## Background
A builder of automatic frying cells for snack kitchens needs a small six-axis bench arm with a pneumatic gripper. It moves spring rolls between a frying basket and a plate, so that nobody works over hot oil. The builder bolts the arm into its own cells and runs it from its own control cabinet.

## Goals
- Carry 2 kg besides the gripper, centred 120 mm beyond the tool face, at full stretch.
- With the tool pointing down, reach the table top 500 mm from the arm's vertical axis.
- Serve stations within a 90° sector. After a service change, cover 280°.
- Make a loaded quarter turn within 2 s.
- Return to a taught point within ±0.2 mm.
- Grip rolls 23 to 27 mm thick, of up to 100 g, with no more than 10 N a side.
- Neither sag nor fall at an emergency stop, yet let staff free a trapped person.
- Know its position after a month unplugged.

## Constraints
- About 100 arms a year. This is a mid-priced product: cost matters, but not above reliability.
- Table: steel, with four M8 threads on a 136 mm square. Cables may use a hole in it about 170 mm from the vertical axis.
- Base within 200 by 350 mm, without mating plugs and cables. Whole arm under 25 kg.
- Tool face to ISO 9409-1-31.5-4-M5.
- Supplies: 48 V and 24 V DC, both cut by the emergency stop; a small 24 V service supply that stays live; air at 1 to 4 bar.
- Oil mist, splashes and daily wiping, but no hosing. Surfaces that touch food must suit food.
- Drive parts that wear must be exchangeable on site.

**Design reasoning**

## What full stretch asks of the joints
I place the 2 kg at the fingertips, 133 mm beyond the tool face, which covers the 120 mm asked. With a 215 mm upper arm and 268 mm from elbow to wrist centre, the fingertips lie 0.68 m from the shoulder. Using estimated link masses:

- Shoulder: 9.81 × (2.0×0.10 + 4.8×0.24 + 2.1×0.40 + 1.3×0.48 + 0.7×0.58 + 2×0.68) = 45 N m.
- Elbow: 9.81 × (4.8×0.03 + 2.1×0.19 + 1.3×0.27 + 0.7×0.37 + 2×0.47) = 21 N m.
- Wrist pitch: about 4.7 N m.

Reaching top speed in 0.4 s adds about 6 N m at the shoulder and 3 at the elbow.

For reach, the tool-down case governs. With the fingertips on the table at 500 mm, the wrist is 428 mm ahead of the shoulder axis and 86 mm below it, so 437 mm away. The arm has 483.

## Choices that shape the arm

| Question | Chosen | Rejected, and why |
|---|---|---|
| Reducers | Strain wave | Planetary: 5 minutes of play at 0.68 m is 1 mm, against ±0.2 asked |
| Shoulder and elbow motors | Outside, in line with the reducer | Beside it on a belt: 95 + 57 mm plus two 4 mm walls makes a 160 mm shoulder; in line it is 140 |
| Tool rotation motor | In the forearm, by belt and mitre gears | On the wrist: its 31 mm length pushes the tool out, and its leads cross the pitch joint |
| Waist motor | Upright in the column, behind its axis, and partly in the box | Under the table: the cell's table would need a large opening |

The in-line motors are easy to change and keep the castings simple. The price is that they close the bores of two hollow reducers, so cables must pass beside them.

## Torque, joint by joint
Closed-loop steppers drive all six axes. Peak is holding torque × ratio × efficiency, or the reducer's own limit if that is lower.

| Joint | Drive | Rated / peak, N m | Load with acceleration |
|---|---|---|---|
| Waist | 1.2 N m, belt 1:1, 100:1 | 52 / 74 | 11 (2.8 kg m² × 3.9 rad/s²) |
| Shoulder | 1.2 N m, 100:1 | 52 / 78 | 51 |
| Elbow | 1.2 N m, 100:1 | 24 / 54 | 24 |
| Roll | 0.26 N m, belt, 80:1 | 7.8 / 12.8 | 4.7 static, with the wrist bent square |
| Pitch | 0.26 N m, belt, 80:1 | 7.8 / 14.8 | 4.7 static |
| Tool | 0.14 N m, belt, mitres, 50:1 | 3.5 / 4.8 | small if centred |

Steppers lose torque with speed. I expect 0.9 N m at 1000 rpm, which leaves 58 N m at the shoulder's 60°/s. At 1500 rpm I expect 0.52 N m, or 34 N m at the elbow's 90°/s. Both are to be tested.

The first four reducers carry their links on their own crossed roller bearings. The pitch joint uses a 50 mm four-point bearing with a 20 mm ball bearing opposite, and the tool flange a 40 mm crossed roller.

## Holding still without power
A 1 N m spring brake sits on each input shaft of shoulder and elbow, between coupling and reducer, so a broken coupling cannot drop the arm once the brake is closed. In work it is open, and a coupling that breaks then lets the arm drop: this is missed. The controller must close the brakes when a motor suddenly loses its load; how it tells that from a link being lowered has to be worked out, and the fall until then is to be tested. Through 100:1 it holds 100 N m against 45 and 21. The brake leaves no room for the coupling's second hub, so a steel tongue screwed into the shaft's end takes its place.

Roll and pitch have 0.3 N m brakes in their motors, which hold 24 N m. The waist's axis is vertical and needs none. All four brakes freed at once would drop the whole arm, so a knob on the base picks one, and a shrouded button beside it frees that one from the service supply while it is held.

Dowelled steel stops end the shoulder's travel at -100° and 126°, beyond the working -95° to 120°.

## Getting the cables through
Three motor cables, one encoder cable and a spare air line, each 4 mm, rise through the hollow waist with a 3 mm brake lead. Together they take 14.4 mm of a 16.5 mm sleeve, and I leave the rest free for twisting. The leads of the two outside motors run outside with the gripper's air tubes, down to the hole in the table.

At shoulder and elbow the inner harness passes the reducer in a flared liner and then bends in a free loop: 134 mm long where 123 is needed, and 106 where 97 is needed. The liner moves in a long slot in the arm's floor. At the shoulder this slot spans 248°, leaving a neck about 76 × 13 mm. The shoulder's 78 N m bends it in its plane with 6 × 78 000 / (13 × 76²) = 6 MPa; the waist's 74 N m would bend it across its plane with 6 × 74 000 / (76 × 13²) = 35 MPa. Whether A356 bears that for years is not shown: the sums leave out the slot's corners, the screw holes and the recess for their heads. These and the casting's temper have to be worked out, and strength and stiffness tested.

## Pieces at a hundred a year

| Pieces | Material | Process | What it asks of the shape |
|---|---|---|---|
| Base, shoulder, upper arm, elbow housing, forearm | A356 | Sand cast, milled, painted | 4 mm walls, 1° draft, 2 mm stock on seats |
| Elbow shell | PA12 | Powder printed, painted | 2.5 mm wall, no tool for a crowned form |
| Wrist block, far cheek, side covers, adapter | 6061 | Milled | Few set-ups |
| Deck, turntable, hubs, rings | 6061 | Turned | Fits cut together where possible |
| Large input shafts, tongues | C45 | Turned; milled and ground | Slot and keyway |
| Wrist shafts, flange | 303 stainless | Turned | Fits without a coating |
| Fingers | 304 stainless | Milled | Open, wipeable faces |
| Stops, brackets | S235 | Laser cut, folded where needed, zinc plated | Flat blanks |
| Flat plates; clamp ring | 5052; 304 stainless | Laser cut, most drilled or tapped | Flat blanks |
| Cable sleeves; liners | Acetal; PA12 | Turned; printed | Rounded or broken edges |

Die casting tools would not pay at this volume, and milling hollow links from solid would waste most of the metal. Motors, reducers, brakes, bearings, belts, connectors and the 20 mm bore gripper are bought.

## Oil mist and food
Foam rings, 1.5 mm thick, close the 1 mm gaps at waist, shoulder and elbow. O-rings and contact seals close the wrist, which runs in food-grade grease. Only the stainless fingers touch food, and their 304 is a usual food grade, so that need is met. They stand 25 mm apart at mid-stroke and cover 20 to 30 mm.

At 1 bar each jaw presses with about 8 N. With friction of 0.2 that holds 2 × 0.2 × 8 = 3.2 N, against 1 N for a 100 g roll.

## Building and repairing it
The arm grows from the base up: waist reducer, shoulder, waist motor from below, then shoulder drive, upper arm and elbow. The forearm goes on with its roll reducer. The wrist is built on the bench and closed into the fork by the removable far cheek. Covers and gripper come last.

Belt motors slide 3 mm in slots for tensioning. In-line connectors let motors, brakes and belts be changed.

## Check against the brief

| Target | Verdict |
|---|---|
| 2 kg at full stretch | Not shown for the arm, and missed by its plain fingers (0.4 kg at 4 bar, 0.1 kg at the 1 bar set for rolls). While one joint accelerates at a time, the shoulder takes 51 of 52 N m and the elbow 24 of 24, on estimated masses; no real reserve. Both together pass the rated torque, so with 2 kg the controller must start them more gently; how much has to be worked out from weighed links, then tested |
| Reach 500 mm, tool down | Met: 437 of 483 mm used |
| 90° sector; 280° after service | Sector met: 105° with the outside leads tied. The joint and inner harness allow 320°; the outside leads, untied and 0.3 m longer, are to be tested over it |
| Quarter turn in 2 s | Met on paper: 90/90 + 0.4 = 1.4 s |
| ±0.2 mm | To be tested |
| Rolls 23 to 27 mm, 100 g, 10 N | Opening met: 20 to 30 mm. The 10 N are kept only up to 4 × 10 / 33 = 1.2 bar, since each jaw presses with 33 N at 4 bar; so the cabinet needs a regulator set to 1 bar, which the builder has to agree to. Grip to be tested on oily rolls |
| No sag or fall at a stop | Holding met for the four axes with brakes. Sag missed: the stop cuts both supplies at once, so the arm sinks until the brakes close; how far is to be tested. To prevent it, the cabinet must cut the 48 V only after they have closed; the delay has to be worked out, and the builder has to agree to it. The tool axis has none, so an off-centre load may turn it: from what load on has to be worked out, and beyond that its motor needs a brake |
| Freeing a person | To be tested: the button opens one brake at a time, picked with the knob. A freed shoulder still leaves 45 / 0.68 = 66 N to hold at the fingertips at full stretch, and can leave more with the arm bent, so the arm must be propped, and staff must then push the joints against their reducers |
| Position after a month | Met for waist, roll, pitch and tool: 2.4 Ah / 0.1 mA is over two years for the base's cell. Shoulder and elbow rely on cells in the plugs of their leads, to be tested |
| Base 200 × 350 mm | Met: about 162 × 289 |
| Under 25 kg | Estimated at 19 to 21 kg; to be weighed |
| Table, tool face, supplies | Table and tool face met: four M8 on 136 mm, four M5 on 31.5 mm. The supplies fit in voltage, but the builder has yet to say whether they give 17 A at 48 V, 1.1 A at 24 V and the service current below. The encoders also need 5 V, which none of the supplies gives, so a converter for the cabinet comes with the arm. For their 5 × 0.6 = 3 W it takes 3 / (24 × 0.85) = 0.15 A from the 24 V service supply, which with one freed brake of 9 W gives 0.53 A |
| Mist and wiping | To be tested |
| Exchange on site | Met, but the waist's motor and belt come out from below, so the arm must be unbolted from the table; after a belt change, the axes behind the opened connectors are zeroed again |
| Mid-priced | Not costed: quotes for 100 arms a year have to be set against the builder's price |

The weak spots are my own trades. Outside motors and leads are harder to wipe and limit the waist until untied. A broken belt frees roll or pitch despite the brake, so both belts must be renewed after set hours of work, well within a life that is to be tested. The plain fingers are good for only 0.4 kg even at 4 bar, so a 2 kg load needs another tool.

## Open points
The model that follows has none of these yet:
- Needed before release, and missed until then: the hours after which the roll and pitch belts are renewed, the watch for a lost load, the later cut of the 48 V, the gentler start with 2 kg, the regulator for the gripper's air, a tool that holds 2 kg.

design.py (build123d, millimetres) builds the pieces and their assembly, and ends with product, the parts list, where each made piece names the folder of its shop programs. Its other words: bodies: what moves as one, the first standing still; joins: how the copies of a body hold; joints: a tree, each at 0 in the pose drawn; stops: copies that meet at the end of a range; couples: gears, screws, belts and cables; cables: drawn only; order: each copy with the way it comes from, and how far; show: about six seconds of the product at work; stands: false if it is held, hung or bolted down; mounted: what a wall, door or bench holds; part_of: the larger machine; yearly: how many are made in a year; spec: the ratings, loads, sizes and flows of such a product; drives: what moves each axis; tools: tool points with their payload. Part 1 of 5:

FILE: design.py
import math
from bisect import bisect
from functools import cache
from itertools import accumulate
from types import SimpleNamespace as Sizes

from build123d import *


def polar(r, angle):
    return r * math.cos(math.radians(angle)), r * math.sin(math.radians(angle))


def circle(d, count, start=0):
    """Evenly spaced points on a bolt circle."""
    return [polar(d / 2, start + k * 360 / count) for k in range(count)]


def corners(w, h, x=0, y=0):
    return [(x + i * w / 2, y + j * h / 2) for i, j in ((1, 1), (-1, 1), (-1, -1), (1, -1))]


# ---------------------------------------------------------------- Axes
J2_OUT, J2_HIGH = 72, 286  # the shoulder axis, ahead of the waist and over the table
ARM_L = 215  # shoulder to elbow
J4_UP, FOREARM_L = 75, 257  # the roll axis over the elbow axis; elbow to wrist centre
FLANGE_OUT = 67  # wrist centre to tool face
POSE = dict(waist=-26, shoulder=54, elbow=92, roll=0, pitch=34, twist=20)  # from the upright, stretched arm
LIMITS = dict(waist=(-160, 160), shoulder=(-95, 120), elbow=(19, 160), roll=(-160, 160), pitch=(-120, 120), twist=(-360, 360))
SHOULDER_STOPS, PITCH_STOP = (-100, 126), 123  # the hard stops; at -101 the elbow's shell would meet the shoulder

# ---------------------------------------------------------------- Shop sizes
DRAFT = 1  # degrees, on all castings
WALL = 4  # cast walls
GAP = 1  # between two links
LEAD = 0.5  # lead-in chamfers
BREAK = 0.3  # on cut edges that a hand meets
PILOT = 2.5  # depth of the recesses that centre a link on its reducer
SLIP, GRIP = 0.02, 0.02  # play of a spigot in its bore; interference of a pressed dowel to 5 across
FLOAT = 0.2  # end play of the wrist shafts, and the gap that lets a ring clamp its bearing or spline
EASY = 0.12  # play of a wide spigot that only has to find its place
STOCK = 2  # left on cast seats for the mill
PRINT = 25  # how far a core stands out of its casting
CLEAR = {2: 2.4, 2.5: 2.9, 3: 3.4, 4: 4.5, 5: 5.5, 6: 6.6, 8: 9}  # clearance holes
PITCH = {2: 0.4, 2.5: 0.45, 3: 0.5, 4: 0.7, 5: 0.8, 6: 1, 8: 1.25}
HEAD = {2: 3.8, 2.5: 4.5, 3: 5.5, 4: 7, 5: 8.5, 6: 10, 8: 13}  # ISO 4762

# ---------------------------------------------------------------- Skin
BASE_H, COLUMN_D = 201, 148
FOOT_W, FOOT_T, FOOT_BOLTS = 162, 15, 136
BOX_W, BOX_BACK, BOX_EAVE, BOX_RIDGE, BOX_BLEND = 100, 150, 168, (-92, 199), 12
J2_Z = J2_HIGH - BASE_H - GAP  # the shoulder axis over the shoulder's own foot
SHOULDER_R, SHOULDER_NEAR, SHOULDER_FAR, SHOULDER_EDGE = 70, -42, 31, 15
FLARE = [(6, -73.5, 73.5, -73.5, 73.5, 2), (12, -71, 72, -71, 71, 2), (17, -66, 72, -63, 62, 2.1), (26, -60, 78, -52, 47, 2.6),
         (38, -51, 84, -44.5, 35, 3.4), (54, -34, 86, -39, 26, 4.5)]  # height, back, front, near, far, fullness
ARM_OUT, ARM_HUB_R, ARM_CROWN_R = 104, 52, 42  # the upper arm's outer face and its hub at the elbow
BEAM = [(0, 76, 102, -42, 42, 3.5), (60, 76, 104, -45, 45, 3.5), (110, 76, 104, -41, 41, 3.5), (160, 72, 104, -42, 42, 3.5),
        (ARM_L, 68, 102, -43, 43, 3.5)]  # along, inner, outer, below, above, fullness
ELBOW_W, ELBOW_R, ELBOW_FRONT, ELBOW_STEP = 60, 53, 119, 80  # half width, barrel, front face, step under it
ELBOW_BOSS_R, ELBOW_BOSS = 50, 66
ELBOW_NOSE = ELBOW_FRONT - 0.5  # the cast front, behind the roll ring's milled face
SEAM_Z, SEAM_X = 66, 66  # where the shell meets the housing
SHELL_T, SHELL_FULL, SHELL_BROW = 2.5, 4.6, (14, 6)  # wall, fullness, radius of the front edge at the middle and at the sides
SHELL_MID = [(105, 133), (64, 137), (22, 138), (-20, 132), (-57, 108), (-73, 70), (-71, 32), (-54, -6)]  # the outline at the middle, x and z
SHELL_SIDE = [(105, 105), (70, 105), (34, 102), (2, 94), (-24, 75), (-38, 50), (-43, 22), (-36, -6)]  # and at the flat sides
NECK_R, BARREL_R, BARREL_X, BARREL_FRONT, BARREL_BLEND, NOSE_R = 48, 38, -87, 30, 5, 33
NECK_X = ELBOW_FRONT + GAP - FOREARM_L
FORK_IN, CHEEK_OUT, COVER_OUT = 46, 56, 68  # half widths
CHEEK = [(0, 0, NOSE_R), (-38, 131.5, -100), (BARREL_X, 0, BARREL_R), (-38, -131.5, -100)]  # the waisted outline of cheeks and covers
BLOCK_L, BLOCK_W, BLOCK_LOW, BLOCK_EAVE, BLOCK_TOP = 86, 85, -35, 32, 38

UNIT20 = Sizes(od=95, flange=8, pcd=84, count=12, body=74, depth=25.5, out=19, low=-31.5, bore=21, shaft=26,
               face=62, out_pcd=50, out_count=12, out_m=4, hub=34, hub_pcd=27.5, ratio=100)  # hollow strain wave units
UNIT17 = Sizes(od=84, flange=7, pcd=74, count=12, body=64, depth=28.5, out=20, low=-35.5, bore=19, shaft=24,
               face=54, out_pcd=40, out_count=12, out_m=3, hub=32, hub_pcd=25.5, ratio=100)
UNIT14 = Sizes(od=74, flange=7, pcd=64, count=8, body=54, depth=26, out=19, low=-32.5, bore=14, shaft=18,
               face=45, out_pcd=34, out_count=8, out_m=3, hub=27, hub_pcd=20.5, ratio=80)
CUP14 = Sizes(od=50, width=6, pcd=44, m=3, low=-18.5, teeth=35.6, boss=23, boss_t=4, bore=11, boss_pcd=17, boss_m=3,
              hub=14.6, top=10, shaft=6, set_m=3, ratio=80)  # strain wave component sets
CUP11 = Sizes(od=40, width=5, pcd=35, m=2.5, low=-17.2, teeth=28, boss=17.5, boss_t=3, bore=7, boss_pcd=12.5, boss_m=2,
              hub=12.5, top=8.6, shaft=5, set_m=2, ratio=50)
MOTOR57 = Sizes(side=57, flange=7, stack=44, length=61, cap=56, corner=66, ears=75, pilot=38.1, holes=47.14, shaft=8, shaft_l=21, core=(9, 42))
NEMA17 = dict(side=42, corner=54, pilot=22, holes=31, shaft=5, shaft_l=15)
MOTOR42 = Sizes(**NEMA17, body=34, brake=15, length=60, core=(7, 26))  # roll and pitch: motor, brake and encoder in a row
TWIST_MOTOR = Sizes(**NEMA17, body=20, brake=0, length=31, core=(6, 15))
MOTOR_PLUGS, PLUG_L, PLUG_T, PLUG_AT = {"power": (-13, 14), "encoder": (12, 9)}, 7, 3, 12  # place and width, on the back of the 42 mm motors
LATCH = Sizes(wide=3, t=0.6, root=2.7, catch=-1.65, barb=0.4)  # a springy tongue in the back of each of these plugs
OLDHAM = Sizes(d=25, hub=(4, 14), disc=12, tongue=6, deep=4.5, play=0.1, screw=8.2)  # from the motor's face
TONGUE = Sizes(stem=4, notch=(9, 3.2), corner=1.6, lead=0.3, play=0.07)
FLAT = 0.5  # depth of the flats for set screws
BRAKE = Sizes(d=56, length=29, bore=23, pcd=48, hub=(4, 16), key=5)
BELT_PITCH, BELT_BACK, BELT_LAND = 3, 0.8, 0.38  # HTD 3M
GROOVE = Sizes(root=0.95, deep=1.25, tip=0.25, flank=9)  # HTD 3M: two radii, the depth and the flank's angle
WAIST_BELT = Sizes(teeth=40, apart=52.5, width=9)  # equal pulleys
ROLL_BELT = Sizes(teeth=32, apart=34.5, width=6)
WRIST_BELT = Sizes(teeth=20, apart=88.5, width=6)
PULLEY_L, PULLEY_TEETH = 12, 9.4  # of the two pulleys on reducers
MITRE = Sizes(module=0.8, teeth=20, face=3.6, back=17, hub=12, bore=5, screw=13.5, backlash=0.08)
PITCH_RACE, TWIST_RACE, TRUNNION_RACE = (50, 66, 8), (40, 51, 5), (20, 32, 7)  # bearings: bore, outside, width
RACE_685, RACE_MR95, RACE_MR74 = (5, 11, 5), (5, 9, 3), (4, 7, 2.5)
SEAL, WAVE_HIGH = (40, 47, 4), 1.6
CORD, CRUSH = 1, 1.4  # the wrist's O-rings, and the chamfers that three of them are squeezed in
GLAND = (1.3, 0.75)  # the fourth has a recess of this width and height
POWER_SOCKET = Sizes(at=(-20, -48), flange=28.6, holes=23, barrel=22.2, tail=19, pins=((6.6, 6), (13.2, 12)), key=270)  # MIL-DTL-26482 14-19
SIGNAL_SOCKET = Sizes(at=(20, -48), flange=31, holes=24.6, barrel=25.4, tail=22.2, pins=((8.6, 9), (16.6, 16)), key=90)  # MIL-DTL-26482 16-26
SOCKETS, SOCKET_T, SOCKET_TAIL = (POWER_SOCKET, SIGNAL_SOCKET), 1.6, 11
LINK_L, LINK_T = 25, 7.5  # a mated pair of in-line connectors with two rows at 3 mm pitch
LINK_EAR = Sizes(t=0.8, gap=0.8, barb=0.55, high=4)  # the two ears by which its socket snaps into a panel
# The wrist link carries two motors and two brakes; it has two spare ways, so that it can't be mated with the encoder link beside it
LINK_WAYS = {"Arm": 18, "Encoder": 12, "Wrist": 14, "Bus": 6, "Waist": 4, "Cell": 3, "Brake": 2}
CELL_D, CELL_L = 15.2, 53  # an AA cell in its sleeve
CLIP = Sizes(d=15, wide=12, t=1.4, bend=1, hole=5.3, screw=15.5, end=21.5)  # nylon P-clip
GRIPPER = Sizes(w=42, t=27.6, top=-5, low=-58, guide=(50, 21, 9), stroke=5, holes=[(-14, -33), (14, -33)], ports=[(3, -14), (-7, -27)])
JAW_IN, JAW_T, JAW_W, JAW_END, JAW_SCREWS = 3, 8, 10, -91, [(0, -76), (0, -85)]

# ---------------------------------------------------------------- Base and waist
FOOT_SCREW_L = 25
FOOT_SEAT, FOOT_SCREWS, FOOT_DOWELS = 12.5, corners(FOOT_BOLTS, FOOT_BOLTS), [(-54, -70), (54, -70)]
BOARD_AT, BOARD_PITCH, BOARD_POST, BOARD_T = (-105.75, 136.5), (37.5, 65), 10, 1.6  # the four screws in the side of the box
BOARD_PLUGS = {"supply": (-6, -29), "button": (6, -29), "selector": (4, 1), "signals": (-2.5, -11), "shoulder": (-15, 24), "elbow": (-5, 24), "roll": (5, 24), "pitch": (15, 24)}
THIN, SHEET = 1.21, 4.76  # floor cover; connector plate
FLOOR_D, FLOOR_SINK, FLOOR_SCREWS = 156, 3.2, circle(147, 4, 45)
WINDOW, WINDOW_Z, REAR_WALL = (72, 130), 87, 9  # in the back of the box
PLATE_SCREWS = [(x, y) for x in (-41.5, 41.5) for y in (-68, 0, 68)]
AIR_IN, EARTH = (23, 31), (30, -25)  # on the connector plate
RELEASE, BUTTON_TAIL = (-20, 31), 20  # the button that frees a brake
SELECTOR, SELECTOR_BODY = (0, 50), (20, 16)  # the switch that picks this brake; its diameter and depth behind the plate
CELL_SCREW = (0, 11.5)  # holds the encoders' backup cell behind the connector plate
DECK_D, DECK_T, J1_SEAT, DECK_SCREWS = 136, 10, 175, circle(127, 6, 30)
TABLE_D, TABLE_SPIGOT, TABLE_SCREWS = 120, 94, circle(107, 6, 30)
WAIST_POST, WAIST_PIN = polar(55, -15), polar(53.5, 165)  # the hard stop: a screw head and a hardened pin
STOP_PIN = Sizes(d=8, grip=0.03, deep=12)  # deep: in the shoulder
# With the waist at 0, a pin drops through a boss of the shoulder and the turntable into the deck; a set screw shuts its hole
WAIST_ZERO = Sizes(at=polar(53.5, 107), d=4, boss=14, top=26, plug=5, thread=8.5)
POSTS, POST_L, MOTOR_PLATE_T = [(0, 50), (-39, 34.5), (-39, -34.5), (0, -50)], 40, 4.76
COLLAR_T, COLLAR_OVER = 2, 5  # of the cable sleeves: thickness, and how much wider than the reducer's shaft
TIE_POST_L, PLATE_TIE, TABLE_TIE = 20, (-6, 26), polar(18.5, 195)  # the harness is tied to a post on each side of the waist
WIPER_T = 1.5  # foam rings that close the gaps between the links
WAIST_WIPER, J2_WIPER, J3_WIPER, J5_WIPER = (138, 144), (129, 137), (98.4, 103.4), (52, 60)
ANGLE_T = 1.52  # the two small folded brackets of the harness

# ---------------------------------------------------------------- Shoulder, upper arm and elbow
J2_MOTOR, J2_MOTOR_TURN, J3_MOTOR, J3_MOTOR_TURN = -82, 215, -76, 135  # the faces of the two outside motors
MOUNT_W, MOUNT_T, MOUNT_TUBE, MOUNT_FLANGE = 58, 10, 62, 84
MOUNT_SINK, MOUNT_SPIGOT, MOUNT_SCREWS = 2, 60, circle(74, 4)
BRAKE_SEAT, BRAKE_ROOM, SHAFT_D, SHAFT_FLANGE = 27, 57, 14, 6  # from the motor's face
J2_SEAT, J2_WALL, J2_CHAMBER = 16, 10, 128
J3_SEAT, J3_WALL, J3_CHAMBER = 50, 9, 98
GUARD = Sizes(d=42, wall=1.5, bore=20.5, spigot=8, gap=0.5)  # round each input shaft, from the brake to the reducer
J2_HUB, J2_HEADS, J3_HEADS = 37, 45.5, 77  # the floor of the arm's chamber, and where its screws bear
J2_INSIDE, J3_INSIDE = 50, 79  # the backs of the two floors, inside the arm
# The motors close the reducers' bores, so the harness crosses each joint beside its reducer. It is tied in a liner on the housing, which reaches through
# a long slot in the arm's floor without touching it. Nothing slides: only a free loop bends, from the liner's flared mouth to a tie pin at the beam
J2_LINER = Sizes(r=55.2, at=103, bore=11.4, wall=1.2, top=41, flare=(1.5, 3.5), foot=(48.2, 62.2, 52, 3), screws=19, hole=(48.1, 62.3, 26, 3.3))
J3_LINER = Sizes(r=45.2, at=290, bore=4.3, angle=27, wall=0.85, top=31, flare=(12, 50), foot=(42.2, 48.8, 54, 2), screws=22, hole=(41.6, 48.4, 32, 3.2))
LINER_FOOT, LINER_TAIL, LINER_TIE = 3, 17, (12.5, 4)  # the foot's thickness; behind it, the tail's length, and the place and width of its window for a tie
J2_MIDDLE, J3_MIDDLE = sum(SHOULDER_STOPS) / 2, 90
J2_SLOT, J3_SLOT = (46, 64, 248, 8), (36.5, 48.9, 200, 5)  # radii, angle, corner
J2_SLOT_AT, J3_SLOT_AT = J2_LINER.at + 90 - J2_MIDDLE, J3_LINER.at + J3_MIDDLE
TIE_PINS, TIE_PIN_D = [(50.5, 9), (-44, 9)], 6  # from the middle of each hub, along and across the arm
STOP_T, STOP_DOWEL = 7.94, (4, 14)  # a stop on each reducer's flange meets a dog on the arm, 5 to 9 degrees beyond the range; two dowels in each take the blow
J2_STOP = Sizes(inner=38, outer=47, angle=70, middle=90, screws=3, unit=UNIT20)
J3_STOP = Sizes(inner=33, outer=41.5, angle=132, middle=270, screws=5, unit=UNIT17)
J2_DOG = Sizes(inner=37.8, outer=49.2, angle=360 - J2_STOP.angle - SHOULDER_STOPS[1] + SHOULDER_STOPS[0], middle=J2_MIDDLE, step=12)
J3_DOG = Sizes(inner=32.7, outer=41, angle=70, middle=180, step=13.5)
CAP_D, CAP_T, CAP_HOLE, CAP_SCREWS = 80, 3, 60, circle(70, 4, 45)
J4_SEAT, J4_WALL, J4_TURN, J4_RING, J4_RECESS, J4_MOTOR = 103.5, 11, 22.5, 88, 75, 55
ROLL_STOP_R, ROLL_PIN_OUT = 31.25, 2.8  # a screw's low head on the reducer's flange meets a pin in the neck's hub at 169 degrees
TROUGH, LAP, PAD_Z = 52, 56.5, 62  # half widths inside the housing and under the shell; the bracket's pads
BRACKET_T, EAR_IN, EAR_OUT, EAR_END, EAR_SCREWS = 3.04, 34, 50, 91, corners(13, 84, 79)
BRACKET_TOP, BRACKET_SCREWS, SHELF_SCREWS = 11, [(0, 5), (0, -9)], [(0, -29), (0, -37.5)]  # from the height of the roll motor's axis
SHELF = Sizes(fold=-22.5, foot=20, sides=(-13, 5), wide=18.5, neck=30, length=58)  # on the far bracket; the elbow's three links snap into it
SHELF_LINKS = {"Encoder": (4, 51), "Wrist": (3, 37), "Brake": (-5, 21.5)}  # across the shelf, and along it from its fold
BELT_SLOT = 3  # how far each belt's motor slides
SHELL_POST, SHELL_POST_L, SHELL_HEAD, SEAM = (-11, 0), 60, 129, 1.1
SHELL_BOSS_TOP = 133.1  # the boss of the top screw ends inside the sloping wall all round, and so shuts its counterbore
POST_BOSS = 9  # under the shell's post, slim enough for the wall to feed it
SHELL_SCREWS = [(30, -55), (56, -40)]  # in the far side
SHELL_HEM = Sizes(z=-2, wide=124, corner=26)  # the shell's back ends at this height, with round corners, before it runs thin on the barrel
AIR_OUT = (ELBOW_STEP - 1, -47, -13)  # the fitting under the elbow

# ---------------------------------------------------------------- Forearm, wrist and tool
COVER_SCREWS = [(-103, 26), (-103, -26), (-34, 24), (-34, -24), (24, 0)]
COVER_WALL, COVER_ROOM, COVER_SINK, COVER_EDGE = 2.5, 9.7, 5, 2
COVER_MOUTH = HEAD[3] + 0.5 + 2 * BREAK  # over the chamfer of each counterbore
HUB_D, HUB_T, HUB_STEP, HUB_SCREWS = 88, 9, 3.3, circle(81, 6, 30)  # inside the neck
HUB_BOSS, HUB_GROOVE, HUB_RING = (73.8, -8.7), (71.5, -7.9, -5.3), (71, 2)  # an O-ring seals its gap in the elbow's recess
LEAD_BRACKET = Sizes(at=67.5, fold=9.7, foot=11, sides=(-5, 5), length=10, tie=(5, 4, 2))  # under two of the hub's screws; place, width and depth of the tie's notches
WRIST_MOTOR, WRIST_PULLEY = 50, 60.75  # half widths at the motors' faces and at the belts
CHEEK_SCREWS, CHEEK_DOWELS, CHEEK_SINK = corners(16, 63, BARREL_X), [(BARREL_X, 32), (BARREL_X, -32)], 4.5
J5_SEAT, J5_RACE, J5_TIP = 41.5, 28.5, 52  # half widths at the circular spline, the main bearing and the shaft's outer bearing
CARRIER_D, GEAR_ROOM, GEAR_FLOOR = 65, 54, 13
TRUNNION_D, TRUNNION_T, TRUNNION_SCREWS = 70, 3, circle(62, 4, 45)
WIPER_SINK = 0.5  # the pitch wiper's track in the far cheek
PITCH_PIN_R, PITCH_PIN_D, PITCH_GROOVE = 22, 5, 5  # the pitch stop: a pin in the trunnion, and the depth of its groove in the far cheek
SPARE_THREAD, SPARE_SINK = (35, -16), 4.6  # in the top of the block, for a hose clip; a flush screw shuts it
J6_SEAT, J6_RACE, J6_TOP, J6_CAP_T, J6_SPIGOT = -31.6, -49, -18, 5, 44
J6_COLLAR = 4  # the flange's collar under its bearing
TWIST_ZERO = Sizes(at=225, d=2.5, deep=6, plug=3, thread=5)  # with the twist at 0, a pin goes through the black ring into that collar; a set screw shuts its hole
CLAMP_D, CLAMP_T, CLAMP_SCREWS = 43.6, 1.9, circle(34.6, 6, 15)  # the ring that clamps the flange's bearing
WHITE_D, WHITE_LOW, BLACK_D, BLACK_LOW = 73, -45, 67, -63  # the two rings under the block
RING_SCREWS, RING_SINK = [polar(29, a) for a in (30, 150, 210, 330)], 3.5
FLANGE_D, FLANGE_RECESS, FLANGE_SCREWS, FLANGE_PIN = 40, (20, 6), circle(31.5, 4), polar(15.75, 45)  # ISO 9409-1-31.5-4-M5
ADAPTER_D, ADAPTER_RIM, ADAPTER_BACK, ADAPTER_END, ADAPTER_POSTS = 48, 3, 21, -40, (7, 20)
FINGER_W, FINGER_OUT, FINGER_TOP, FINGER_KNEE, FINGER_TIP, FINGER_SINK = 16, 19.5, -70, -111, (12.5, -133), 4.3


# ---------------------------------------------------------------- Drawing aids
DOWN = (Align.CENTER, Align.CENTER, Align.MAX)
FLIP = Rot(180, 0, 0)
ORIGIN = [(0, 0)]


def facing(way, x=0, y=0, z=0):
    """A frame at (x, y, z) whose z axis points that way."""
    normal, across = {"+X": ((1, 0, 0), (0, 1, 0)), "-X": ((-1, 0, 0), (0, 1, 0)), "+Y": ((0, 1, 0), (1, 0, 0)),
                      "-Y": ((0, -1, 0), (1, 0, 0)), "+Z": ((0, 0, 1), (1, 0, 0)), "-Z": ((0, 0, -1), (1, 0, 0))}[way]
    return Plane((x, y, z), x_dir=across, z_dir=normal).location


def level(z):
    return Pos(0, 0, z)


def turn(angle):
    return Rot(0, 0, angle)


def spots(frame, points=ORIGIN):
    return [frame * Pos(*p) for p in points]


def outline(circles, grow=0):
    """A face in XY whose rim runs anticlockwise round circles (x, y, r), along their tangents; r < 0 is a hollow curve."""
    circles = [(Vector(x, y), r + grow) for x, y, r in circles]
    normals = []
    for (a, ra), (b, rb) in zip(circles, circles[1:] + circles[:1]):
        way, lean = (b - a).normalized(), (ra - rb) / (b - a).length
        normals.append(way * lean + Vector(way.Y, -way.X) * math.sqrt(1 - lean ** 2))
    edges = []
    for k, (centre, r) in enumerate(circles):
        come, go, (after, r_after) = normals[k - 1], normals[k], circles[(k + 1) % len(circles)]
        edges.append(Edge.make_tangent_arc(centre + come * r, Vector(-come.Y, come.X), centre + go * r))
        edges.append(Edge.make_line(centre + go * r, after + go * r_after))
    return Face(Wire(edges))


def rounded(w, h, r, x=0, y=0):
    return outline([(*p, r) for p in corners(w - 2 * r, h - 2 * r, x, y)])


def slot(d, travel, x=0, y=0):
    """A long hole along X."""
    return outline([(x + travel / 2, y, d / 2), (x - travel / 2, y, d / 2)])


def disc(d, x=0, y=0):
    return Face(Wire.make_circle(d / 2, Plane((x, y, 0))))


def sector(inner, outer, angle, corner):
    """A piece of a ring, even about +X."""
    ins, outs = ([polar(r, a) for a in (-angle / 2, 0, angle / 2)] for r in (inner, outer))
    face = Face(Wire([Edge.make_three_point_arc(*outs), Edge.make_line(outs[2], ins[2]), Edge.make_three_point_arc(*ins[::-1]), Edge.make_line(ins[0], outs[0])]))
    return face.fillet_2d(corner, face.vertices())


def polygon(points):
    """A face through corners (x, y), or (x, y, radius) where they are rounded."""
    face = Face(Wire.make_polygon([p[:2] for p in points]))
    for x, y, *radius in points:
        if radius:
            face = face.fillet_2d(radius[0], [face.vertices().sort_by_distance((x, y, 0))[0]])
    return face


def prism(circles, y0, y1, grow=0):
    """An outline in XZ, carried straight from y0 to y1."""
    return Solid.extrude(Plane.XZ.offset(-y0) * outline(circles, grow), (0, y1 - y0, 0))


def slab(circles, y0, y1, edge0=0, edge1=0, grow=0):
    """An outline in XZ, carried to y0 and y1 with draft both ways from the parting at y = 0, and rounded at its two edges."""
    face, halves = Plane.XZ * outline(circles, grow), []
    for y, edge in ((y0, edge0), (y1, edge1)):
        half = Solid.extrude_taper(face if y < 0 else -face, (0, y, 0), DRAFT)
        halves.append(half.fillet(edge, half.faces().sort_by(Axis.Y)[-(y > 0)].edges()) if edge else half)
    return halves[0].fuse(halves[1]).clean()


def broken(points):
    """A profile of (r, z) or (r, z, chamfer), with its chamfers worked out."""
    out = []
    for k, (r, z, *cut) in enumerate(points):
        for r2, z2, *_ in (points[k - 1], points[(k + 1) % len(points)]) if cut else ():
            share = cut[0] / math.hypot(r2 - r, z2 - z)
            out.append((r + (r2 - r) * share, z + (z2 - z) * share))
        out += [] if cut else [(r, z)]
    return out


def half_section(points):
    """The sketch of a round piece, in XZ."""
    return Face(Wire.make_polygon([(r, 0, z) for r, z in broken(points)]))


def turned(points, at=Location()):
    """A profile of (r, z) or (r, z, chamfer), revolved about the z axis of the frame."""
    return at * Solid.revolve(half_section(points), 360, Axis.Z)


def blended(points, at=Location()):
    """A profile of (r, z) or (r, z, radius) with rounded corners, revolved about the z axis of the frame."""
    return at * Solid.revolve(Plane.XZ * polygon(points), 360, Axis.Z)


def rod(d, z0, z1, at=Location()):
    return at * Solid.make_cylinder(d / 2, abs(z1 - z0), Plane.XY.offset(min(z0, z1)))


def bore(at, *steps, clear=0):
    """Cuts a stepped bore into the face z = 0 of the frame: (diameter, depth) or (diameter, depth, lead-in), the widest first."""
    points, top = [(0, clear)], 0
    for d, depth, *lead in steps:
        mouth = d / 2 + sum(lead)
        points += [(mouth, clear)] * (top == 0 and clear > 0) + [(mouth, -top)] + [(d / 2, -top - c) for c in lead] + [(d / 2, -depth)]
        top = depth
    add(turned(points + [(0, -top)], at), mode=Mode.SUBTRACT)


def drill(at, points, d, depth):
    add([rod(d, -depth, 0, p) for p in spots(at, points)], mode=Mode.SUBTRACT)


def blind(d, depth, core, deeper):
    """A hole with its drilled core under it, which ends in the point of a carbide drill."""
    floor = -depth - deeper
    return [(core / 2, -depth), (core / 2, floor), (0, floor - core / 2 * math.tan(math.radians(20))), (0, 0), (d / 2, 0), (d / 2, -depth)]


def tap(at, points, m, depth, through=False, pitch=None):
    """Tapped holes at the major diameter; a blind one is drilled three pitches deeper."""
    pitch = pitch or PITCH[m]
    hole = rod(m, -depth, 0) if through else turned(blind(m, depth, m - pitch, 3 * pitch))
    add([p * hole for p in spots(at, points)], mode=Mode.SUBTRACT)


def ream(at, points, d, depth, through=False):
    """Dowel holes, with a lead-in."""
    hole = rod(d, -depth, 0) if through else turned(blind(d, depth, round(d - 0.2, 1), 1))
    mouth = turned([(0, 0), (d / 2 + 0.3, 0), (0, -d / 2 - 0.3)])
    add([p * cut for p in spots(at, points) for cut in (hole, mouth)], mode=Mode.SUBTRACT)


def counterbore(at, points, m, sink, depth):
    """Clearance holes for sunk ISO 4762 heads."""
    drill(at, points, HEAD[m] + 0.5, sink)
    drill(at * level(-sink), points, CLEAR[m], depth - sink)


def undercut(at, d, width):
    """Faces the back of a wall, which is z = 0, through the bore in it."""
    add(rod(d, -width, 0, at), mode=Mode.SUBTRACT)


def pocket(at, face, depth):
    """Sinks a sketch into the face z = 0 of the frame."""
    add(at * Solid.extrude(face, (0, 0, -depth)), mode=Mode.SUBTRACT)


def trim(at, face, depth):
    """Takes away all that lies round a sketch, down from the face z = 0 of the frame."""
    add(at * Solid.extrude(disc(2 * face.bounding_box().diagonal) - face, (0, 0, -depth)), mode=Mode.SUBTRACT)


def countersink(at, points, m, depth):
    """Clearance holes for ISO 10642 heads."""
    rim, r = 1.12 * m, CLEAR[m] / 2
    hole = turned([(0, 0), (rim, 0), (r, r - rim), (r, -depth), (0, -depth)])
    add([p * hole for p in spots(at, points)], mode=Mode.SUBTRACT)


def section(x, y0, y1, z0, z1, n):
    """A full oval across X at x, widest at z = 0, whose halves lean in from there by the draft."""
    y, half, edges = (y0 + y1) / 2, (y1 - y0) / 2, []
    for high in (z1, z0):
        lean = math.tan(math.radians(1.5 * DRAFT)) * abs(high)
        turns = [k * math.pi / 400 for k in range(401)]
        rise = [abs(math.sin(t)) ** (2 / n) if 0 < k < 400 else 0 for k, t in enumerate(turns)]
        fine = [Vector(x, y + (half - lean * r) * math.copysign(abs(math.cos(t)) ** (2 / n), math.cos(t)), high * r) for t, r in zip(turns, rise)]
        run = [0, *accumulate((b - a).length for a, b in zip(fine, fine[1:]))]
        marks = [(bisect(run, s := run[-1] * k / 16) - 1, s) for k in range(1, 16)]
        points = [fine[0], *(fine[i] + (fine[i + 1] - fine[i]) * ((s - run[i]) / (run[i + 1] - run[i])) for i, s in marks), fine[-1]]
        ways = [Vector(0, -lean, way * high).normalized() * (run[-1] / 16) for way in (1, -1)]
        edges.append(Edge.make_spline(points, ways, parameters=list(range(17)), scale=False))
    return Wire(edges)


def flowing(rows, wall=0, at=Plane.XY, count=12):
    """A smooth solid along X through rows (x, y0, y1, z0, z1, fullness), or the room inside its wall."""
    steps = [math.hypot(b[0] - a[0], max(abs(v - u) for u, v in zip(a[1:5], b[1:5]))) for a, b in zip(rows, rows[1:])]
    rates = [[(v - u) / h for u, v in zip(a, b)] for a, b, h in zip(rows, rows[1:], steps)]
    slopes = [rates[0], *([2 * p * q / (p + q) if p * q > 0 else 0 for p, q in zip(a, b)] for a, b in zip(rates, rates[1:])), rates[-1]]
    wires = []
    for i in range(count):
        s, k = i * sum(steps) / (count - 1), 0
        while k < len(steps) - 1 and s > steps[k]:
            s, k = s - steps[k], k + 1
        t, h = s / steps[k], steps[k]
        x, y0, y1, z0, z1, n = [(1 + 2 * t) * (1 - t) ** 2 * a + t * (1 - t) ** 2 * h * p + t * t * (3 - 2 * t) * b + t * t * (t - 1) * h * q
                                for a, b, p, q in zip(rows[k], rows[k + 1], slopes[k], slopes[k + 1])]
        wires.append(at * section(x, y0 + wall, y1 - wall, z0 + wall, z1 - wall, n))
    return Solid.make_loft(wires)


# ---------------------------------------------------------------- The skin of each link, and the core that hollows it
@cache
def base_skin():
    box = [(0, -6, 4), (0, BOX_RIDGE[1] - 4, 4), (BOX_RIDGE[0] + 5, BOX_RIDGE[1] - 20, 20), (2 - BOX_BACK, BOX_EAVE - 3, 4), (2 - BOX_BACK, -6, 4)]
    half = FOOT_W / 2 - 2
    foot = [(half, -6, 3), (half, FOOT_T - 2.3, 3), (-half, FOOT_T - 2.3, 3), (-half, -6, 3)]
    pad = [(8, 50, 4), (8, 125, 4), (-8, 125, 4), (-8, 50, 4)]
    with BuildPart() as blend:  # from the box's sides into the column
        with BuildSketch(Plane.XY.offset(FOOT_T / 2)) as plan:
            Circle(COLUMN_D / 2 - 0.05)
            Rectangle(COLUMN_D / 2 + 5, BOX_W - 0.1, align=(Align.MAX, Align.CENTER))
            fillet(plan.vertices().group_by(Axis.X)[1], BOX_BLEND)
        extrude(amount=BASE_H)
        add(slab(box, -COLUMN_D / 2, COLUMN_D / 2, grow=-2.5), mode=Mode.INTERSECT)
    with BuildPart() as skin:
        add(blended([(0, 0), (COLUMN_D / 2 + 5, 0), (COLUMN_D / 2 + 5, FOOT_T - 3), (COLUMN_D / 2, FOOT_T + 2, 8), (COLUMN_D / 2, BASE_H, 2), (0, BASE_H)]))
        add(slab(box, -BOX_W / 2, BOX_W / 2, 2.5, 2.5))
        add(slab(foot, -FOOT_W / 2, FOOT_W / 2, 1.2, 1.2))
        add(slab(pad, -COLUMN_D / 2 - 1, 10, 1.5))
        add(blend.part)
        split(bisect_by=Plane.XY)
        split(bisect_by=Plane.YZ.offset(-BOX_BACK))
    return skin.part


@cache
def base_core():
    r, ledge, mouth, back = COLUMN_D / 2 - WALL, J1_SEAT - DECK_T, DECK_D / 2 - 2.5, REAR_WALL - BOX_BACK + 4
    box = [(-30, 13, 4), (-30, BOX_RIDGE[1] - 9, 4), (BOX_RIDGE[0] + 5, BOX_RIDGE[1] - 20, 20 - WALL), (back, BOX_EAVE - 2.5, 4), (back, 13, 4)]
    window = [(*p, 6) for p in corners(PRINT + REAR_WALL, WINDOW[1] - 12, -BOX_BACK - 2, WINDOW_Z)]
    with BuildPart() as core:
        add(slab(box, WALL - BOX_W / 2, BOX_W / 2 - WALL, 3, 3))
        add(rod(COLUMN_D, ledge - 20, BASE_H), mode=Mode.SUBTRACT)
        add(blended([(0, -PRINT), (65, -PRINT), (65, 11, 3), (r, 17, 4), (r, ledge - 18, 5), (59, ledge - 12, 3), (59, ledge + STOCK),
                     (mouth, ledge + STOCK, 3), (mouth, BASE_H + PRINT), (0, BASE_H + PRINT)]))
        add(slab(window, -WINDOW[0] / 2, WINDOW[0] / 2, 4, 4))
    return core.part


def across_shoulder(y):
    return facing("+Y", J2_OUT, y, J2_Z)


@cache
def shoulder_skin():
    side = [(J2_OUT, J2_Z, SHOULDER_R + 0.4), (-33, 25, 22), (30, 25, 22)]
    chamber, (x, y) = J2_CHAMBER / 2, WAIST_ZERO.at
    boss = [(*p, 3) for p in corners(WAIST_ZERO.boss - 6, 10, x, WAIST_ZERO.top - 8)]
    with BuildPart() as skin:
        add(blended([(0, 0), (COLUMN_D / 2, 0), (COLUMN_D / 2, 9, 3), (COLUMN_D / 2 - 8, 13), (0, 13)]))
        add(flowing(FLARE, at=Plane((0, 0, 0), x_dir=(0, 0, 1), z_dir=(0, 1, 0))))
        add(slab(side, SHOULDER_NEAR, SHOULDER_FAR + STOCK, SHOULDER_EDGE))
        add(slab(boss, -10, y + WAIST_ZERO.boss / 2 + 1, 0, 1.5))
        add(blended([(0, 0), (chamber, 0, 2), (chamber + 2, 60), (0, 60)], across_shoulder(J2_SEAT + STOCK)), mode=Mode.SUBTRACT)
    return skin.part


@cache
def shoulder_core():
    floor, wall, foot = SHOULDER_NEAR + 5, J2_SEAT - J2_WALL, TABLE_SPIGOT / 2 - 3
    near, far = MOUNT_SPIGOT / 2 - 3, UNIT20.body / 2 - 3
    with BuildPart() as core:
        add(slab([(J2_OUT, J2_Z, SHOULDER_R - 4.6), (-30, 33, 12.5)], floor, wall, 9, 3))
        add(blended([(0, floor - 1), (48, floor - 1), (42, floor + 7.5, 3), (0, floor + 7.5)], across_shoulder(0)), mode=Mode.SUBTRACT)
        add(slab([(-29, 33, 11), (3, 34, 12), (-6, 64, 10)], -10, SHOULDER_FAR - 4, 0, 8))
        add(blended([(0, -PRINT), (foot, -PRINT), (foot, 13, 8), (foot - 16, 29, 8), (0, 29)]))
        add(turned([(0, SHOULDER_NEAR - PRINT), (near - 2, SHOULDER_NEAR - PRINT), (near, -20), (far, 0), (far - 2, J2_SEAT + PRINT), (0, J2_SEAT + PRINT)], across_shoulder(0)))
    return core.part


@cache
def arm_skin():
    crown = [(ARM_CROWN_R + 1, ARM_OUT + 1), (0, ARM_OUT + 1)]
    with BuildPart() as skin:
        add(blended([(0, SHOULDER_FAR + GAP), (SHOULDER_R, SHOULDER_FAR + GAP), (SHOULDER_R, 71, 45), *crown], facing("+Y")))
        add(blended([(0, ELBOW_W + GAP), (ARM_HUB_R, ELBOW_W + GAP), (ARM_HUB_R, 95, 16), *crown], facing("+Y", ARM_L)))
        add(flowing(BEAM))
    return skin.part


@cache
def arm_core():
    rim, mouth = ARM_OUT - 6, CAP_HOLE / 2 - 2.5
    top = [(mouth, rim), (mouth, ARM_OUT + PRINT), (0, ARM_OUT + PRINT)]
    r2, r3 = SHOULDER_R - WALL, ARM_HUB_R - WALL
    with BuildPart() as core:
        add(blended([(0, J2_INSIDE), (r2, J2_INSIDE, 3), (r2, 69, 40), (42, rim, 4), *top], facing("+Y")))
        add(blended([(0, J3_INSIDE), (r3, J3_INSIDE, 3), (r3, 92, 6), (41, rim, 4), *top], facing("+Y", ARM_L)))
        add(flowing([(32, 81, 96, -27, 27, 3), (70, 80, 100, -40.5, 40.5, 3.5), (110, 80, 100, -37, 37, 3.5), (150, 77.5, 100, -37.5, 37.5, 3.5),
                     (ARM_L - 31, 78, 96, -27, 27, 3)]))
    return core.part


ELBOW_SIDE = [(0, 0, ELBOW_R), (ELBOW_STEP - 7, -34, 8), (ELBOW_STEP + 9, 12, -8), (ELBOW_NOSE - 8, 31, 8), (ELBOW_NOSE - 5, SEAM_Z - 4, 5),
              (SEAM_X + 21, SEAM_Z - 21, 22), (SEAM_X - 6.5, 2, -4.5)]
ROLL_AXIS = facing("+X", 0, 0, J4_UP)


@cache
def elbow_skin():
    top, chamber = PAD_Z + STOCK, J3_CHAMBER / 2 - 2.5
    with BuildPart() as skin:
        add(slab(ELBOW_SIDE, -ELBOW_W, ELBOW_W + STOCK, 3.5, STOCK - 0.2))
        add(blended([(0, 40), (ELBOW_BOSS_R + 1, 40), (ELBOW_BOSS_R, ELBOW_BOSS, 5), (0, ELBOW_BOSS)], facing("-Y")))
        add(slab([(0, 0, ELBOW_R - 5), (60, -20, 8), (90, top - 4, 4), (12, top - 4, 4)], -LAP, LAP))  # the webs under the shell
        add(slab([(*p, 2) for p in corners(POST_BOSS - 4, 12, SHELL_POST[0], top - 8)], -POST_BOSS / 2, POST_BOSS / 2, 1.5, 1.5))
        add(rod(J4_RING, J4_SEAT - J4_WALL, ELBOW_FRONT, ROLL_AXIS))
        add(turned([(0, 0), (chamber, 0), (chamber + 0.5, 15), (0, 15)], facing("+Y", 0, J3_SEAT + STOCK)), mode=Mode.SUBTRACT)
    return skin.part


@cache
def elbow_core():
    back, top, wall = J4_SEAT - J4_WALL, J4_UP + J4_RING / 2 + 9, J3_SEAT - J3_WALL
    side = [(0, 0, ELBOW_R - 4.5), (ELBOW_STEP - 10, -31, 6), (ELBOW_STEP + 9, 12, -13), (ELBOW_NOSE - 11, 32, 6), (ELBOW_NOSE - 11, SEAM_Z - 10, 6),
            (back + 6, SEAM_Z, -4), (back - 4, top, 6), (10, top, 6), (0, 53.5, -4)]
    near, far, bore4, recess = BRAKE_ROOM / 2 - 2.5, UNIT17.body / 2 - 3, UNIT14.body / 2 - 3, J4_RECESS / 2 - 2.5
    with BuildPart() as core:
        add(slab(side, -TROUGH, TROUGH, 3, 3))
        add(rod(2 * ELBOW_R - 1, wall, ELBOW_W, facing("+Y")), mode=Mode.SUBTRACT)
        add(rod(J4_RING, back, ELBOW_FRONT, ROLL_AXIS), mode=Mode.SUBTRACT)
        for way in (1, -1):
            add(Pos(0, 0, PAD_Z - 12) * Solid.extrude(rounded(44, 26, 4, 86, way * (EAR_IN + 13)), (0, 0, 12 + STOCK)), mode=Mode.SUBTRACT)
        add(turned([(0, -ELBOW_BOSS - PRINT), (near - 1.5, -ELBOW_BOSS - PRINT), (near, -40), (far, 35), (far - 1.5, J3_SEAT + PRINT), (0, J3_SEAT + PRINT)], facing("+Y")))
        add(blended([(0, back - 5), (bore4, back - 5), (bore4, J4_SEAT + STOCK), (recess, J4_SEAT + STOCK, 3), (recess, ELBOW_FRONT + PRINT), (0, ELBOW_FRONT + PRINT)], ROLL_AXIS))
    return core.part


def shell_skin(inset=0):
    """Lofted across the arm, from one flat side over the crown to the other."""
    wires, steps = [], 9
    for k in range(-steps, steps + 1):
        sweep = math.pi / 2 * k / steps
        lift = (abs(math.sin(sweep)) ** SHELL_FULL + abs(math.cos(sweep)) ** SHELL_FULL) ** (-1 / SHELL_FULL)
        y, share = (ELBOW_W - inset) * lift * math.sin(sweep), 1 - lift * math.cos(sweep)
        rim = [Vector(m) + (Vector(s) - Vector(m)) * share for m, s in zip(SHELL_MID, SHELL_SIDE)]
        ways = [Vector(-1, 0), *((b - a).normalized() for a, b in zip(rim, rim[2:])), (rim[-1] - rim[-2]).normalized()]
        rim = [p + Vector(-w.Y, w.X) * inset for p, w in zip(rim, ways)]
        brow = SHELL_BROW[0] + (SHELL_BROW[1] - SHELL_BROW[0]) * share - inset
        front, heel = rim[0] + Vector(brow, -brow), Vector(rim[0].X + brow, -14 + inset)
        edges = [Edge.make_line(heel, front), Edge.make_tangent_arc(front, (0, 1), rim[0]),
                 Edge.make_spline(rim, [ways[0] * 38, ways[-1] * 38], parameters=list(range(len(rim))), scale=False), Edge.make_line(rim[-1], heel)]
        wires.append(Plane.XZ.offset(-y) * Wire(edges))
    return Solid.make_loft(wires)


def barrel_blend(y, way, sweep):
    """The barrel flares into a cheek's face at y, as far as the cheek's outline lets it."""
    turns, wires = [math.radians(sweep * k / 3) for k in range(4)], []
    for a in turns:
        grow, at = BARREL_BLEND * (1 - math.cos(a)) - 0.1, y - way * BARREL_BLEND * (math.sin(turns[-1]) - math.sin(a))
        wires.append(Plane.XZ.offset(-at) * Pos(BARREL_X) * turn(90) * Wire.make_ellipse(BARREL_R - 0.5 + grow, BARREL_FRONT + grow))
    return Solid.make_loft(wires) & prism(CHEEK, -CHEEK_OUT, CHEEK_OUT, -0.6)


@cache
def forearm_skin():
    neck = [(0, NECK_X), (NECK_R, NECK_X), (NECK_R, NECK_X + 17, 12), (BARREL_R - 2, NECK_X + 32, 30), (BARREL_R - 5, BARREL_X + 2), (0, BARREL_X + 2)]
    lean = 2 * BARREL_R * math.tan(math.radians(DRAFT))
    with BuildPart() as cheek:
        add(prism(CHEEK, -CHEEK_OUT, STOCK - FORK_IN))
        with BuildSketch(Plane.YZ):  # its inner face is cast with draft
            Polygon((1.5 - FORK_IN, 0), (1.5 - FORK_IN - lean, -2 * BARREL_R), (0, 0), (1.5 - FORK_IN - lean, 2 * BARREL_R), align=None)
        extrude(amount=-NECK_X, both=True, mode=Mode.SUBTRACT)
    with BuildPart() as skin:
        with BuildSketch(Plane.XZ.shift_origin((BARREL_X, 0, 0))):
            with BuildLine():
                CenterArc((0, 0), BARREL_R - 0.5, 90, 180)
                EllipticalCenterArc((0, 0), BARREL_FRONT, BARREL_R - 0.5, -90, arc_size=180)
            make_face()
        extrude(amount=FORK_IN + 20, both=True)
        add(blended(neck, facing("+X")))
        fillet([edge for edge in skin.edges().filter_by(GeomType.BSPLINE) if abs(edge.center().Y) < NECK_R + 1], 6)
        split(bisect_by=Plane.XZ.offset(-FORK_IN))
        split(bisect_by=Plane.XZ.offset(CHEEK_OUT - 3), keep=Keep.BOTTOM)
        add(cheek.part)
        add([barrel_blend(0.6 - FORK_IN, -1, 85), barrel_blend(FORK_IN, 1, 55)])
    return skin.part


@cache
def forearm_core():
    mouth, floor = HUB_D / 2 - 2.5, NECK_X + HUB_T - STOCK
    with BuildPart() as core:
        add(prism([(*p, 13) for p in corners(23.5, 26, BARREL_X - 2.25)], -FORK_IN, FORK_IN + PRINT))
        add(blended([(0, NECK_X - PRINT), (mouth, NECK_X - PRINT), (mouth, floor, 3), (35.5, floor), (35.5, NECK_X + 21, 10), (29, NECK_X + 33, 10),
                     (22, BARREL_X - 4), (0, BARREL_X - 4)], facing("+X")))
    return core.part


# ---------------------------------------------------------------- Features that several pieces share
def unit_screws(unit, start=0):
    return circle(unit.pcd, unit.count, start)


def output_screws(unit):
    return circle(unit.out_pcd, unit.out_count)


def seat_unit(at, unit, wall):
    """The bore and the ring of threads that take a reducer, in a wall whose seat is z = 0."""
    bore(at, (unit.body, wall + 1, LEAD))
    tap(at, unit_screws(unit), 3, wall + 1, through=True)


def motor_screws(motor):
    return corners(motor.holes, motor.holes)


def motor_slots(x):
    """Long holes for a 42 mm motor, which slides along X to tighten its belt."""
    return [slot(MOTOR42.pilot + 0.4, BELT_SLOT, x), *(slot(CLEAR[3], BELT_SLOT, x + p, q) for p, q in motor_screws(MOTOR42))]


def make_flat_ring(inner, outer, thick):
    with BuildPart() as ring:
        with BuildSketch():
            Circle(outer / 2)
            Circle(inner / 2, mode=Mode.SUBTRACT)
        extrude(amount=thick)
    return ring.part


def make_waist_wiper():
    """Closed-cell silicone foam, stuck to one link; its PTFE skin slides on the other, which squeezes it by a third. The skin is not drawn"""
    return make_flat_ring(*WAIST_WIPER, WIPER_T)


def make_shoulder_wiper():
    return make_flat_ring(*J2_WIPER, WIPER_T)


def make_elbow_wiper():
    return make_flat_ring(*J3_WIPER, WIPER_T)


def make_pitch_wiper():
    return make_flat_ring(*J5_WIPER, WIPER_T)


def make_angle(foot, leg, sides):
    """Sheet with one fold, which begins on the X axis; the leg's sketch is measured from the fold's end."""
    t, (left, right) = ANGLE_T, sides
    with BuildPart() as angle:
        extrude(foot, t, dir=(0, 0, 1))
        revolve(Plane.XZ * Pos((left + right) / 2, t / 2) * Face.make_rect(right - left, t), Axis((0, 0, 2 * t), (1, 0, 0)), 90)
        extrude(Plane.XZ.offset(-t) * Pos(0, 2 * t) * leg, t, dir=(0, 1, 0))
    return angle.part


def slim(bearing):
    """A shoulder's radius that bears on a bearing's inner ring only."""
    return bearing[0] / 2 + 0.16 * (bearing[1] - bearing[0]) / 2 + 0.2


def flat(d, z0, z1):
    """A flat on the +X side of a shaft, for a set screw."""
    pocket(facing("+X", d / 2, 0, (z0 + z1) / 2), Face.make_rect(d, abs(z1 - z0)), FLAT)


def pulley_d(belt):
    return belt.teeth * BELT_PITCH / math.pi - 2 * BELT_LAND


def grooves(belt):
    """The centres of the grooves' round floors."""
    return circle(pulley_d(belt) - 2 * (GROOVE.deep - GROOVE.root), belt.teeth)

def toothed(belt):
    """A pulley's rim: each groove has a round floor, two flared flanks and two rounded tips."""
    r = pulley_d(belt) / 2 - GROOVE.tip
    half = math.degrees(math.asin((GROOVE.root + GROOVE.tip) / math.cos(math.radians(GROOVE.flank)) / r))
    ways = zip(circle(2 * r, belt.teeth, -half), grooves(belt), circle(2 * r, belt.teeth, half))
    return outline([c for before, floor, after in ways for c in ((*before, GROOVE.tip), (*floor, -GROOVE.root), (*after, GROOVE.tip))])


def rim_d(belt):
    return math.ceil(pulley_d(belt) + 3.6)


# ---------------------------------------------------------------- Base and waist
REAR = facing("-X", -BOX_BACK, 0, WINDOW_Z) * turn(180)
BOX_SIDE = facing("-Y", BOARD_AT[0], -BOX_W / 2, BOARD_AT[1])
BOARD_SCREWS = corners(*BOARD_PITCH)


def make_base():
    ledge = J1_SEAT - DECK_T
    with BuildPart() as base:
        add(base_skin())
        add(base_core(), mode=Mode.SUBTRACT)
        bore(level(BASE_H), (DECK_D, BASE_H - ledge, 1))
        tap(level(ledge), DECK_SCREWS, 4, 8)
        drill(level(FOOT_T + 2), FOOT_SCREWS, HEAD[8] + 2, FOOT_T + 2 - FOOT_SEAT)
        bore(FLIP, (FLOOR_D, FLOOR_SINK))
        tap(level(FLOOR_SINK) * FLIP, FLOOR_SCREWS, 3, 6.5)
        drill(FLIP, FOOT_SCREWS, CLEAR[8], FOOT_SEAT)
        ream(FLIP, [(x, -y) for x, y in FOOT_DOWELS], 6, FOOT_T + 1, through=True)
        tap(REAR, PLATE_SCREWS, 3, 6)
        countersink(BOX_SIDE, BOARD_SCREWS, 3, WALL + 0.5)
    return base.part


def make_floor_cover():
    with BuildPart() as cover:
        with BuildSketch():
            Circle(FLOOR_D / 2 - 0.4)
            with Locations(FLOOR_SCREWS):
                Circle(CLEAR[3] / 2, mode=Mode.SUBTRACT)
        extrude(amount=THIN)
    return cover.part


def socket_screws():
    return [p for socket in SOCKETS for p in corners(socket.holes, socket.holes, *socket.at)]


def make_connector_plate():
    with BuildPart() as plate:
        with BuildSketch():
            RectangleRounded(WINDOW[0] + 21, WINDOW[1] + 16, 4)
            add([disc(socket.tail + 0.5, *socket.at) for socket in SOCKETS], mode=Mode.SUBTRACT)
            with Locations(AIR_IN):
                Circle(7.2, mode=Mode.SUBTRACT)
        extrude(amount=SHEET)
        drill(level(SHEET), PLATE_SCREWS, CLEAR[3], SHEET)
        tap(level(SHEET), socket_screws(), 3, SHEET, through=True)
        tap(level(SHEET), [EARTH], 4, SHEET, through=True)
        tap(level(SHEET), [CELL_SCREW], 5, SHEET, through=True)
        tap(level(SHEET), [RELEASE], 12, SHEET, through=True, pitch=1)
        tap(level(SHEET), [SELECTOR], 10, SHEET, through=True, pitch=0.75)
    return plate.part


def make_board():
    """The interface board: fuse, surge diode, the switches of the four brakes and their release by hand"""
    with BuildPart() as board:
        with BuildSketch():
            RectangleRounded(BOARD_PITCH[0] + 8, BOARD_PITCH[1] + 8, 4)
            with Locations(BOARD_SCREWS):
                Circle(1.6, mode=Mode.SUBTRACT)
        extrude(amount=BOARD_T)
    return board.part


def make_deck():
    """Carries the waist reducer in the column"""
    r, inner = (DECK_D - EASY) / 2, UNIT20.body / 2
    with BuildPart() as deck:
        revolve(half_section([(inner, 0, LEAD), (r, 0, LEAD), (r, -DECK_T, 1), (inner, -DECK_T, LEAD)]), Axis.Z)
        tap(Location(), unit_screws(UNIT20), 3, DECK_T, through=True)
        drill(Location(), DECK_SCREWS, CLEAR[4], DECK_T)
        drill(turn(POSE["waist"]), TABLE_SCREWS, 10, DECK_T)  # the key reaches the shoulder's screws through these
        tap(Location(), [WAIST_POST], 8, DECK_T, through=True)
        tap(Location(), POSTS, 4, DECK_T, through=True)
        ream(Location(), [WAIST_ZERO.at], WAIST_ZERO.d, DECK_T, through=True)
    return deck.part


TABLE_FACE = BASE_H + GAP - J1_SEAT - UNIT20.out  # the shoulder's foot over the reducer's output


def sleeve_r(unit):
    return unit.bore / 2 - 0.75


def make_turntable():
    """Joins the waist reducer's output to the shoulder"""
    way = sleeve_r(UNIT20) + 0.1
    face, collar, spigot, top = UNIT20.face / 2 + SLIP / 2, (UNIT20.shaft + COLLAR_OVER) / 2 + 0.1, (TABLE_SPIGOT - EASY) / 2, TABLE_FACE + PILOT
    with BuildPart() as table:
        revolve(half_section([(way, top, 0.3), (spigot, top, LEAD), (spigot, TABLE_FACE), (TABLE_D / 2, TABLE_FACE, LEAD), (TABLE_D / 2, PILOT, LEAD),
                              (face + 5, PILOT), (face + 5, -PILOT, LEAD), (face, -PILOT, LEAD), (face, 0), (collar, 0, 0.3), (collar, COLLAR_T), (way, COLLAR_T, 0.3)]), Axis.Z)
        drill(level(top), output_screws(UNIT20), CLEAR[4], top)
        drill(level(TABLE_FACE), TABLE_SCREWS, CLEAR[5], TABLE_FACE - PILOT)
        tap(level(top), [TABLE_TIE], 4, top, through=True)
        ream(level(TABLE_FACE), [WAIST_PIN], STOP_PIN.d - STOP_PIN.grip, TABLE_FACE - PILOT, through=True)
        ream(level(TABLE_FACE), [WAIST_ZERO.at], WAIST_ZERO.d, TABLE_FACE - PILOT, through=True)
    return table.part


def make_sleeve(unit, wall, length, nose):
    """Keeps the harness off a reducer's spinning shaft; its collar is trapped on the output face, and its nose lines the hole beyond"""
    outer, collar = sleeve_r(unit), (unit.shaft + COLLAR_OVER) / 2
    with BuildPart() as sleeve:
        revolve(half_section([(outer - wall, nose, LEAD), (outer, nose, 0.3), (outer, COLLAR_T), (collar, COLLAR_T, 0.3), (collar, 0, 0.3), (outer, 0),
                              (outer, -length, 0.3), (outer - wall, -length, LEAD)]), Axis.Z)
    return sleeve.part


def make_waist_sleeve():
    return make_sleeve(UNIT20, 1.5, 66, TABLE_FACE + PILOT + 1.5)


def make_roll_sleeve():
    return make_sleeve(UNIT14, 1.25, 67, HUB_T - PILOT + 1.5)


def make_reducer_pulley(unit, belt):
    """Sits on a reducer's input end, which is z = 0"""
    rim, hub, inner = rim_d(belt) / 2, unit.hub / 2 + SLIP / 2, unit.bore / 2
    with BuildPart() as pulley:
        revolve(half_section([(inner, 0), (hub, 0), (hub, PILOT, 0.3), (rim, PILOT, 0.3), (rim, -PULLEY_L), (inner, -PULLEY_L, 0.3)]), Axis.Z)
        trim(level(-PULLEY_L) * FLIP, toothed(belt), PULLEY_TEETH)
        drill(level(-PULLEY_L) * FLIP, circle(unit.hub_pcd, 6), CLEAR[3], PULLEY_L)
    return pulley.part


def make_waist_pulley():
    return make_reducer_pulley(UNIT20, WAIST_BELT)


def make_roll_pulley():
    return make_reducer_pulley(UNIT14, ROLL_BELT)


def make_motor_plate():
    """Hangs under the deck and slides on its posts to tighten the waist belt"""
    x, (_, wide), (back, narrow) = -WAIST_BELT.apart, POSTS[0], POSTS[1]
    heel = motor_screws(MOTOR57)[1]
    half = [(3, 20, 4), (0, wide, 7), (back, narrow, 9), (x + heel[0], heel[1], 6)]
    with BuildPart() as plate:
        with BuildSketch():
            add(outline([*half, *((p, -q, r) for p, q, r in half[::-1]), (-4, 0, -16)]))
            with Locations((x, 0)):
                Circle(MOTOR57.pilot / 2 + 0.2, mode=Mode.SUBTRACT)
            add([slot(CLEAR[4] + 0.3, BELT_SLOT, *p) for p in POSTS], mode=Mode.SUBTRACT)
        extrude(amount=MOTOR_PLATE_T)
        tap(Pos(x, 0, MOTOR_PLATE_T), motor_screws(MOTOR57), 4, MOTOR_PLATE_T, through=True)
        tap(level(MOTOR_PLATE_T), [PLATE_TIE], 4, MOTOR_PLATE_T, through=True)
    return plate.part


# ---------------------------------------------------------------- Shoulder and upper arm
def liner_screws(liner):
    return [polar(sum(liner.foot[:2]) / 2, side * liner.screws) for side in (1, -1)]


def seat_liner(at, liner, wall):
    """The hole and the two threads that take a liner, in a wall whose seat is z = 0"""
    pocket(at * turn(liner.at), sector(*liner.hole), wall + 1)
    tap(at * turn(liner.at), liner_screws(liner), 3, wall + 1, through=True)


def make_shoulder():
    near, (inner, outer, angle, _) = across_shoulder(SHOULDER_NEAR) * turn(J2_MOTOR_TURN) * FLIP, J2_LINER.foot
    with BuildPart() as shoulder:
        add(shoulder_skin())
        add(shoulder_core(), mode=Mode.SUBTRACT)
        chamfer(shoulder.faces().sort_by(Axis.Z)[0].outer_wire().edges(), BREAK)
        bore(FLIP, (TABLE_SPIGOT, PILOT + 0.5, LEAD))
        tap(FLIP, TABLE_SCREWS, 5, 12)
        ream(FLIP, [(WAIST_PIN[0], -WAIST_PIN[1])], STOP_PIN.d + SLIP, STOP_PIN.deep + 0.5)
        ream(FLIP, [(WAIST_ZERO.at[0], -WAIST_ZERO.at[1])], WAIST_ZERO.d, WAIST_ZERO.top - WAIST_ZERO.thread, through=True)
        tap(level(WAIST_ZERO.top), [WAIST_ZERO.at], WAIST_ZERO.plug, WAIST_ZERO.thread)
        bore(across_shoulder(SHOULDER_FAR + 28), (2 * SHOULDER_R + 8, 28))  # room for the upper arm's hub
        bore(across_shoulder(J2_SEAT + STOCK), (UNIT20.od + 2, STOCK))
        seat_unit(across_shoulder(J2_SEAT), UNIT20, J2_WALL)
        pocket(across_shoulder(J2_SEAT + 2 * STOCK) * turn(J2_LINER.at), sector(inner - 3, outer + 0.8, angle + 4, 3.3), 2 * STOCK)  # the liner's seat
        seat_liner(across_shoulder(J2_SEAT), J2_LINER, J2_WALL)
        bore(near, (MOUNT_FLANGE + 1, MOUNT_SINK), (MOUNT_SPIGOT, 13, LEAD), clear=8)
        tap(near * level(-MOUNT_SINK), MOUNT_SCREWS, 4, 12, through=True)
    return shoulder.part


def brake_screws():
    return circle(BRAKE.pcd, 3, 90)


def square_up(screw):
    """What both motor mounts have: the square, the motor's screws and the brake's threads."""
    trim(FLIP, Face.make_rect(MOUNT_W, MOUNT_W), MOUNT_T)
    screw(FLIP, motor_screws(MOTOR57))
    tap(level(BRAKE_SEAT), brake_screws(), 3, 7.5)


MOUNT_L = SHOULDER_NEAR + MOUNT_SINK - J2_MOTOR
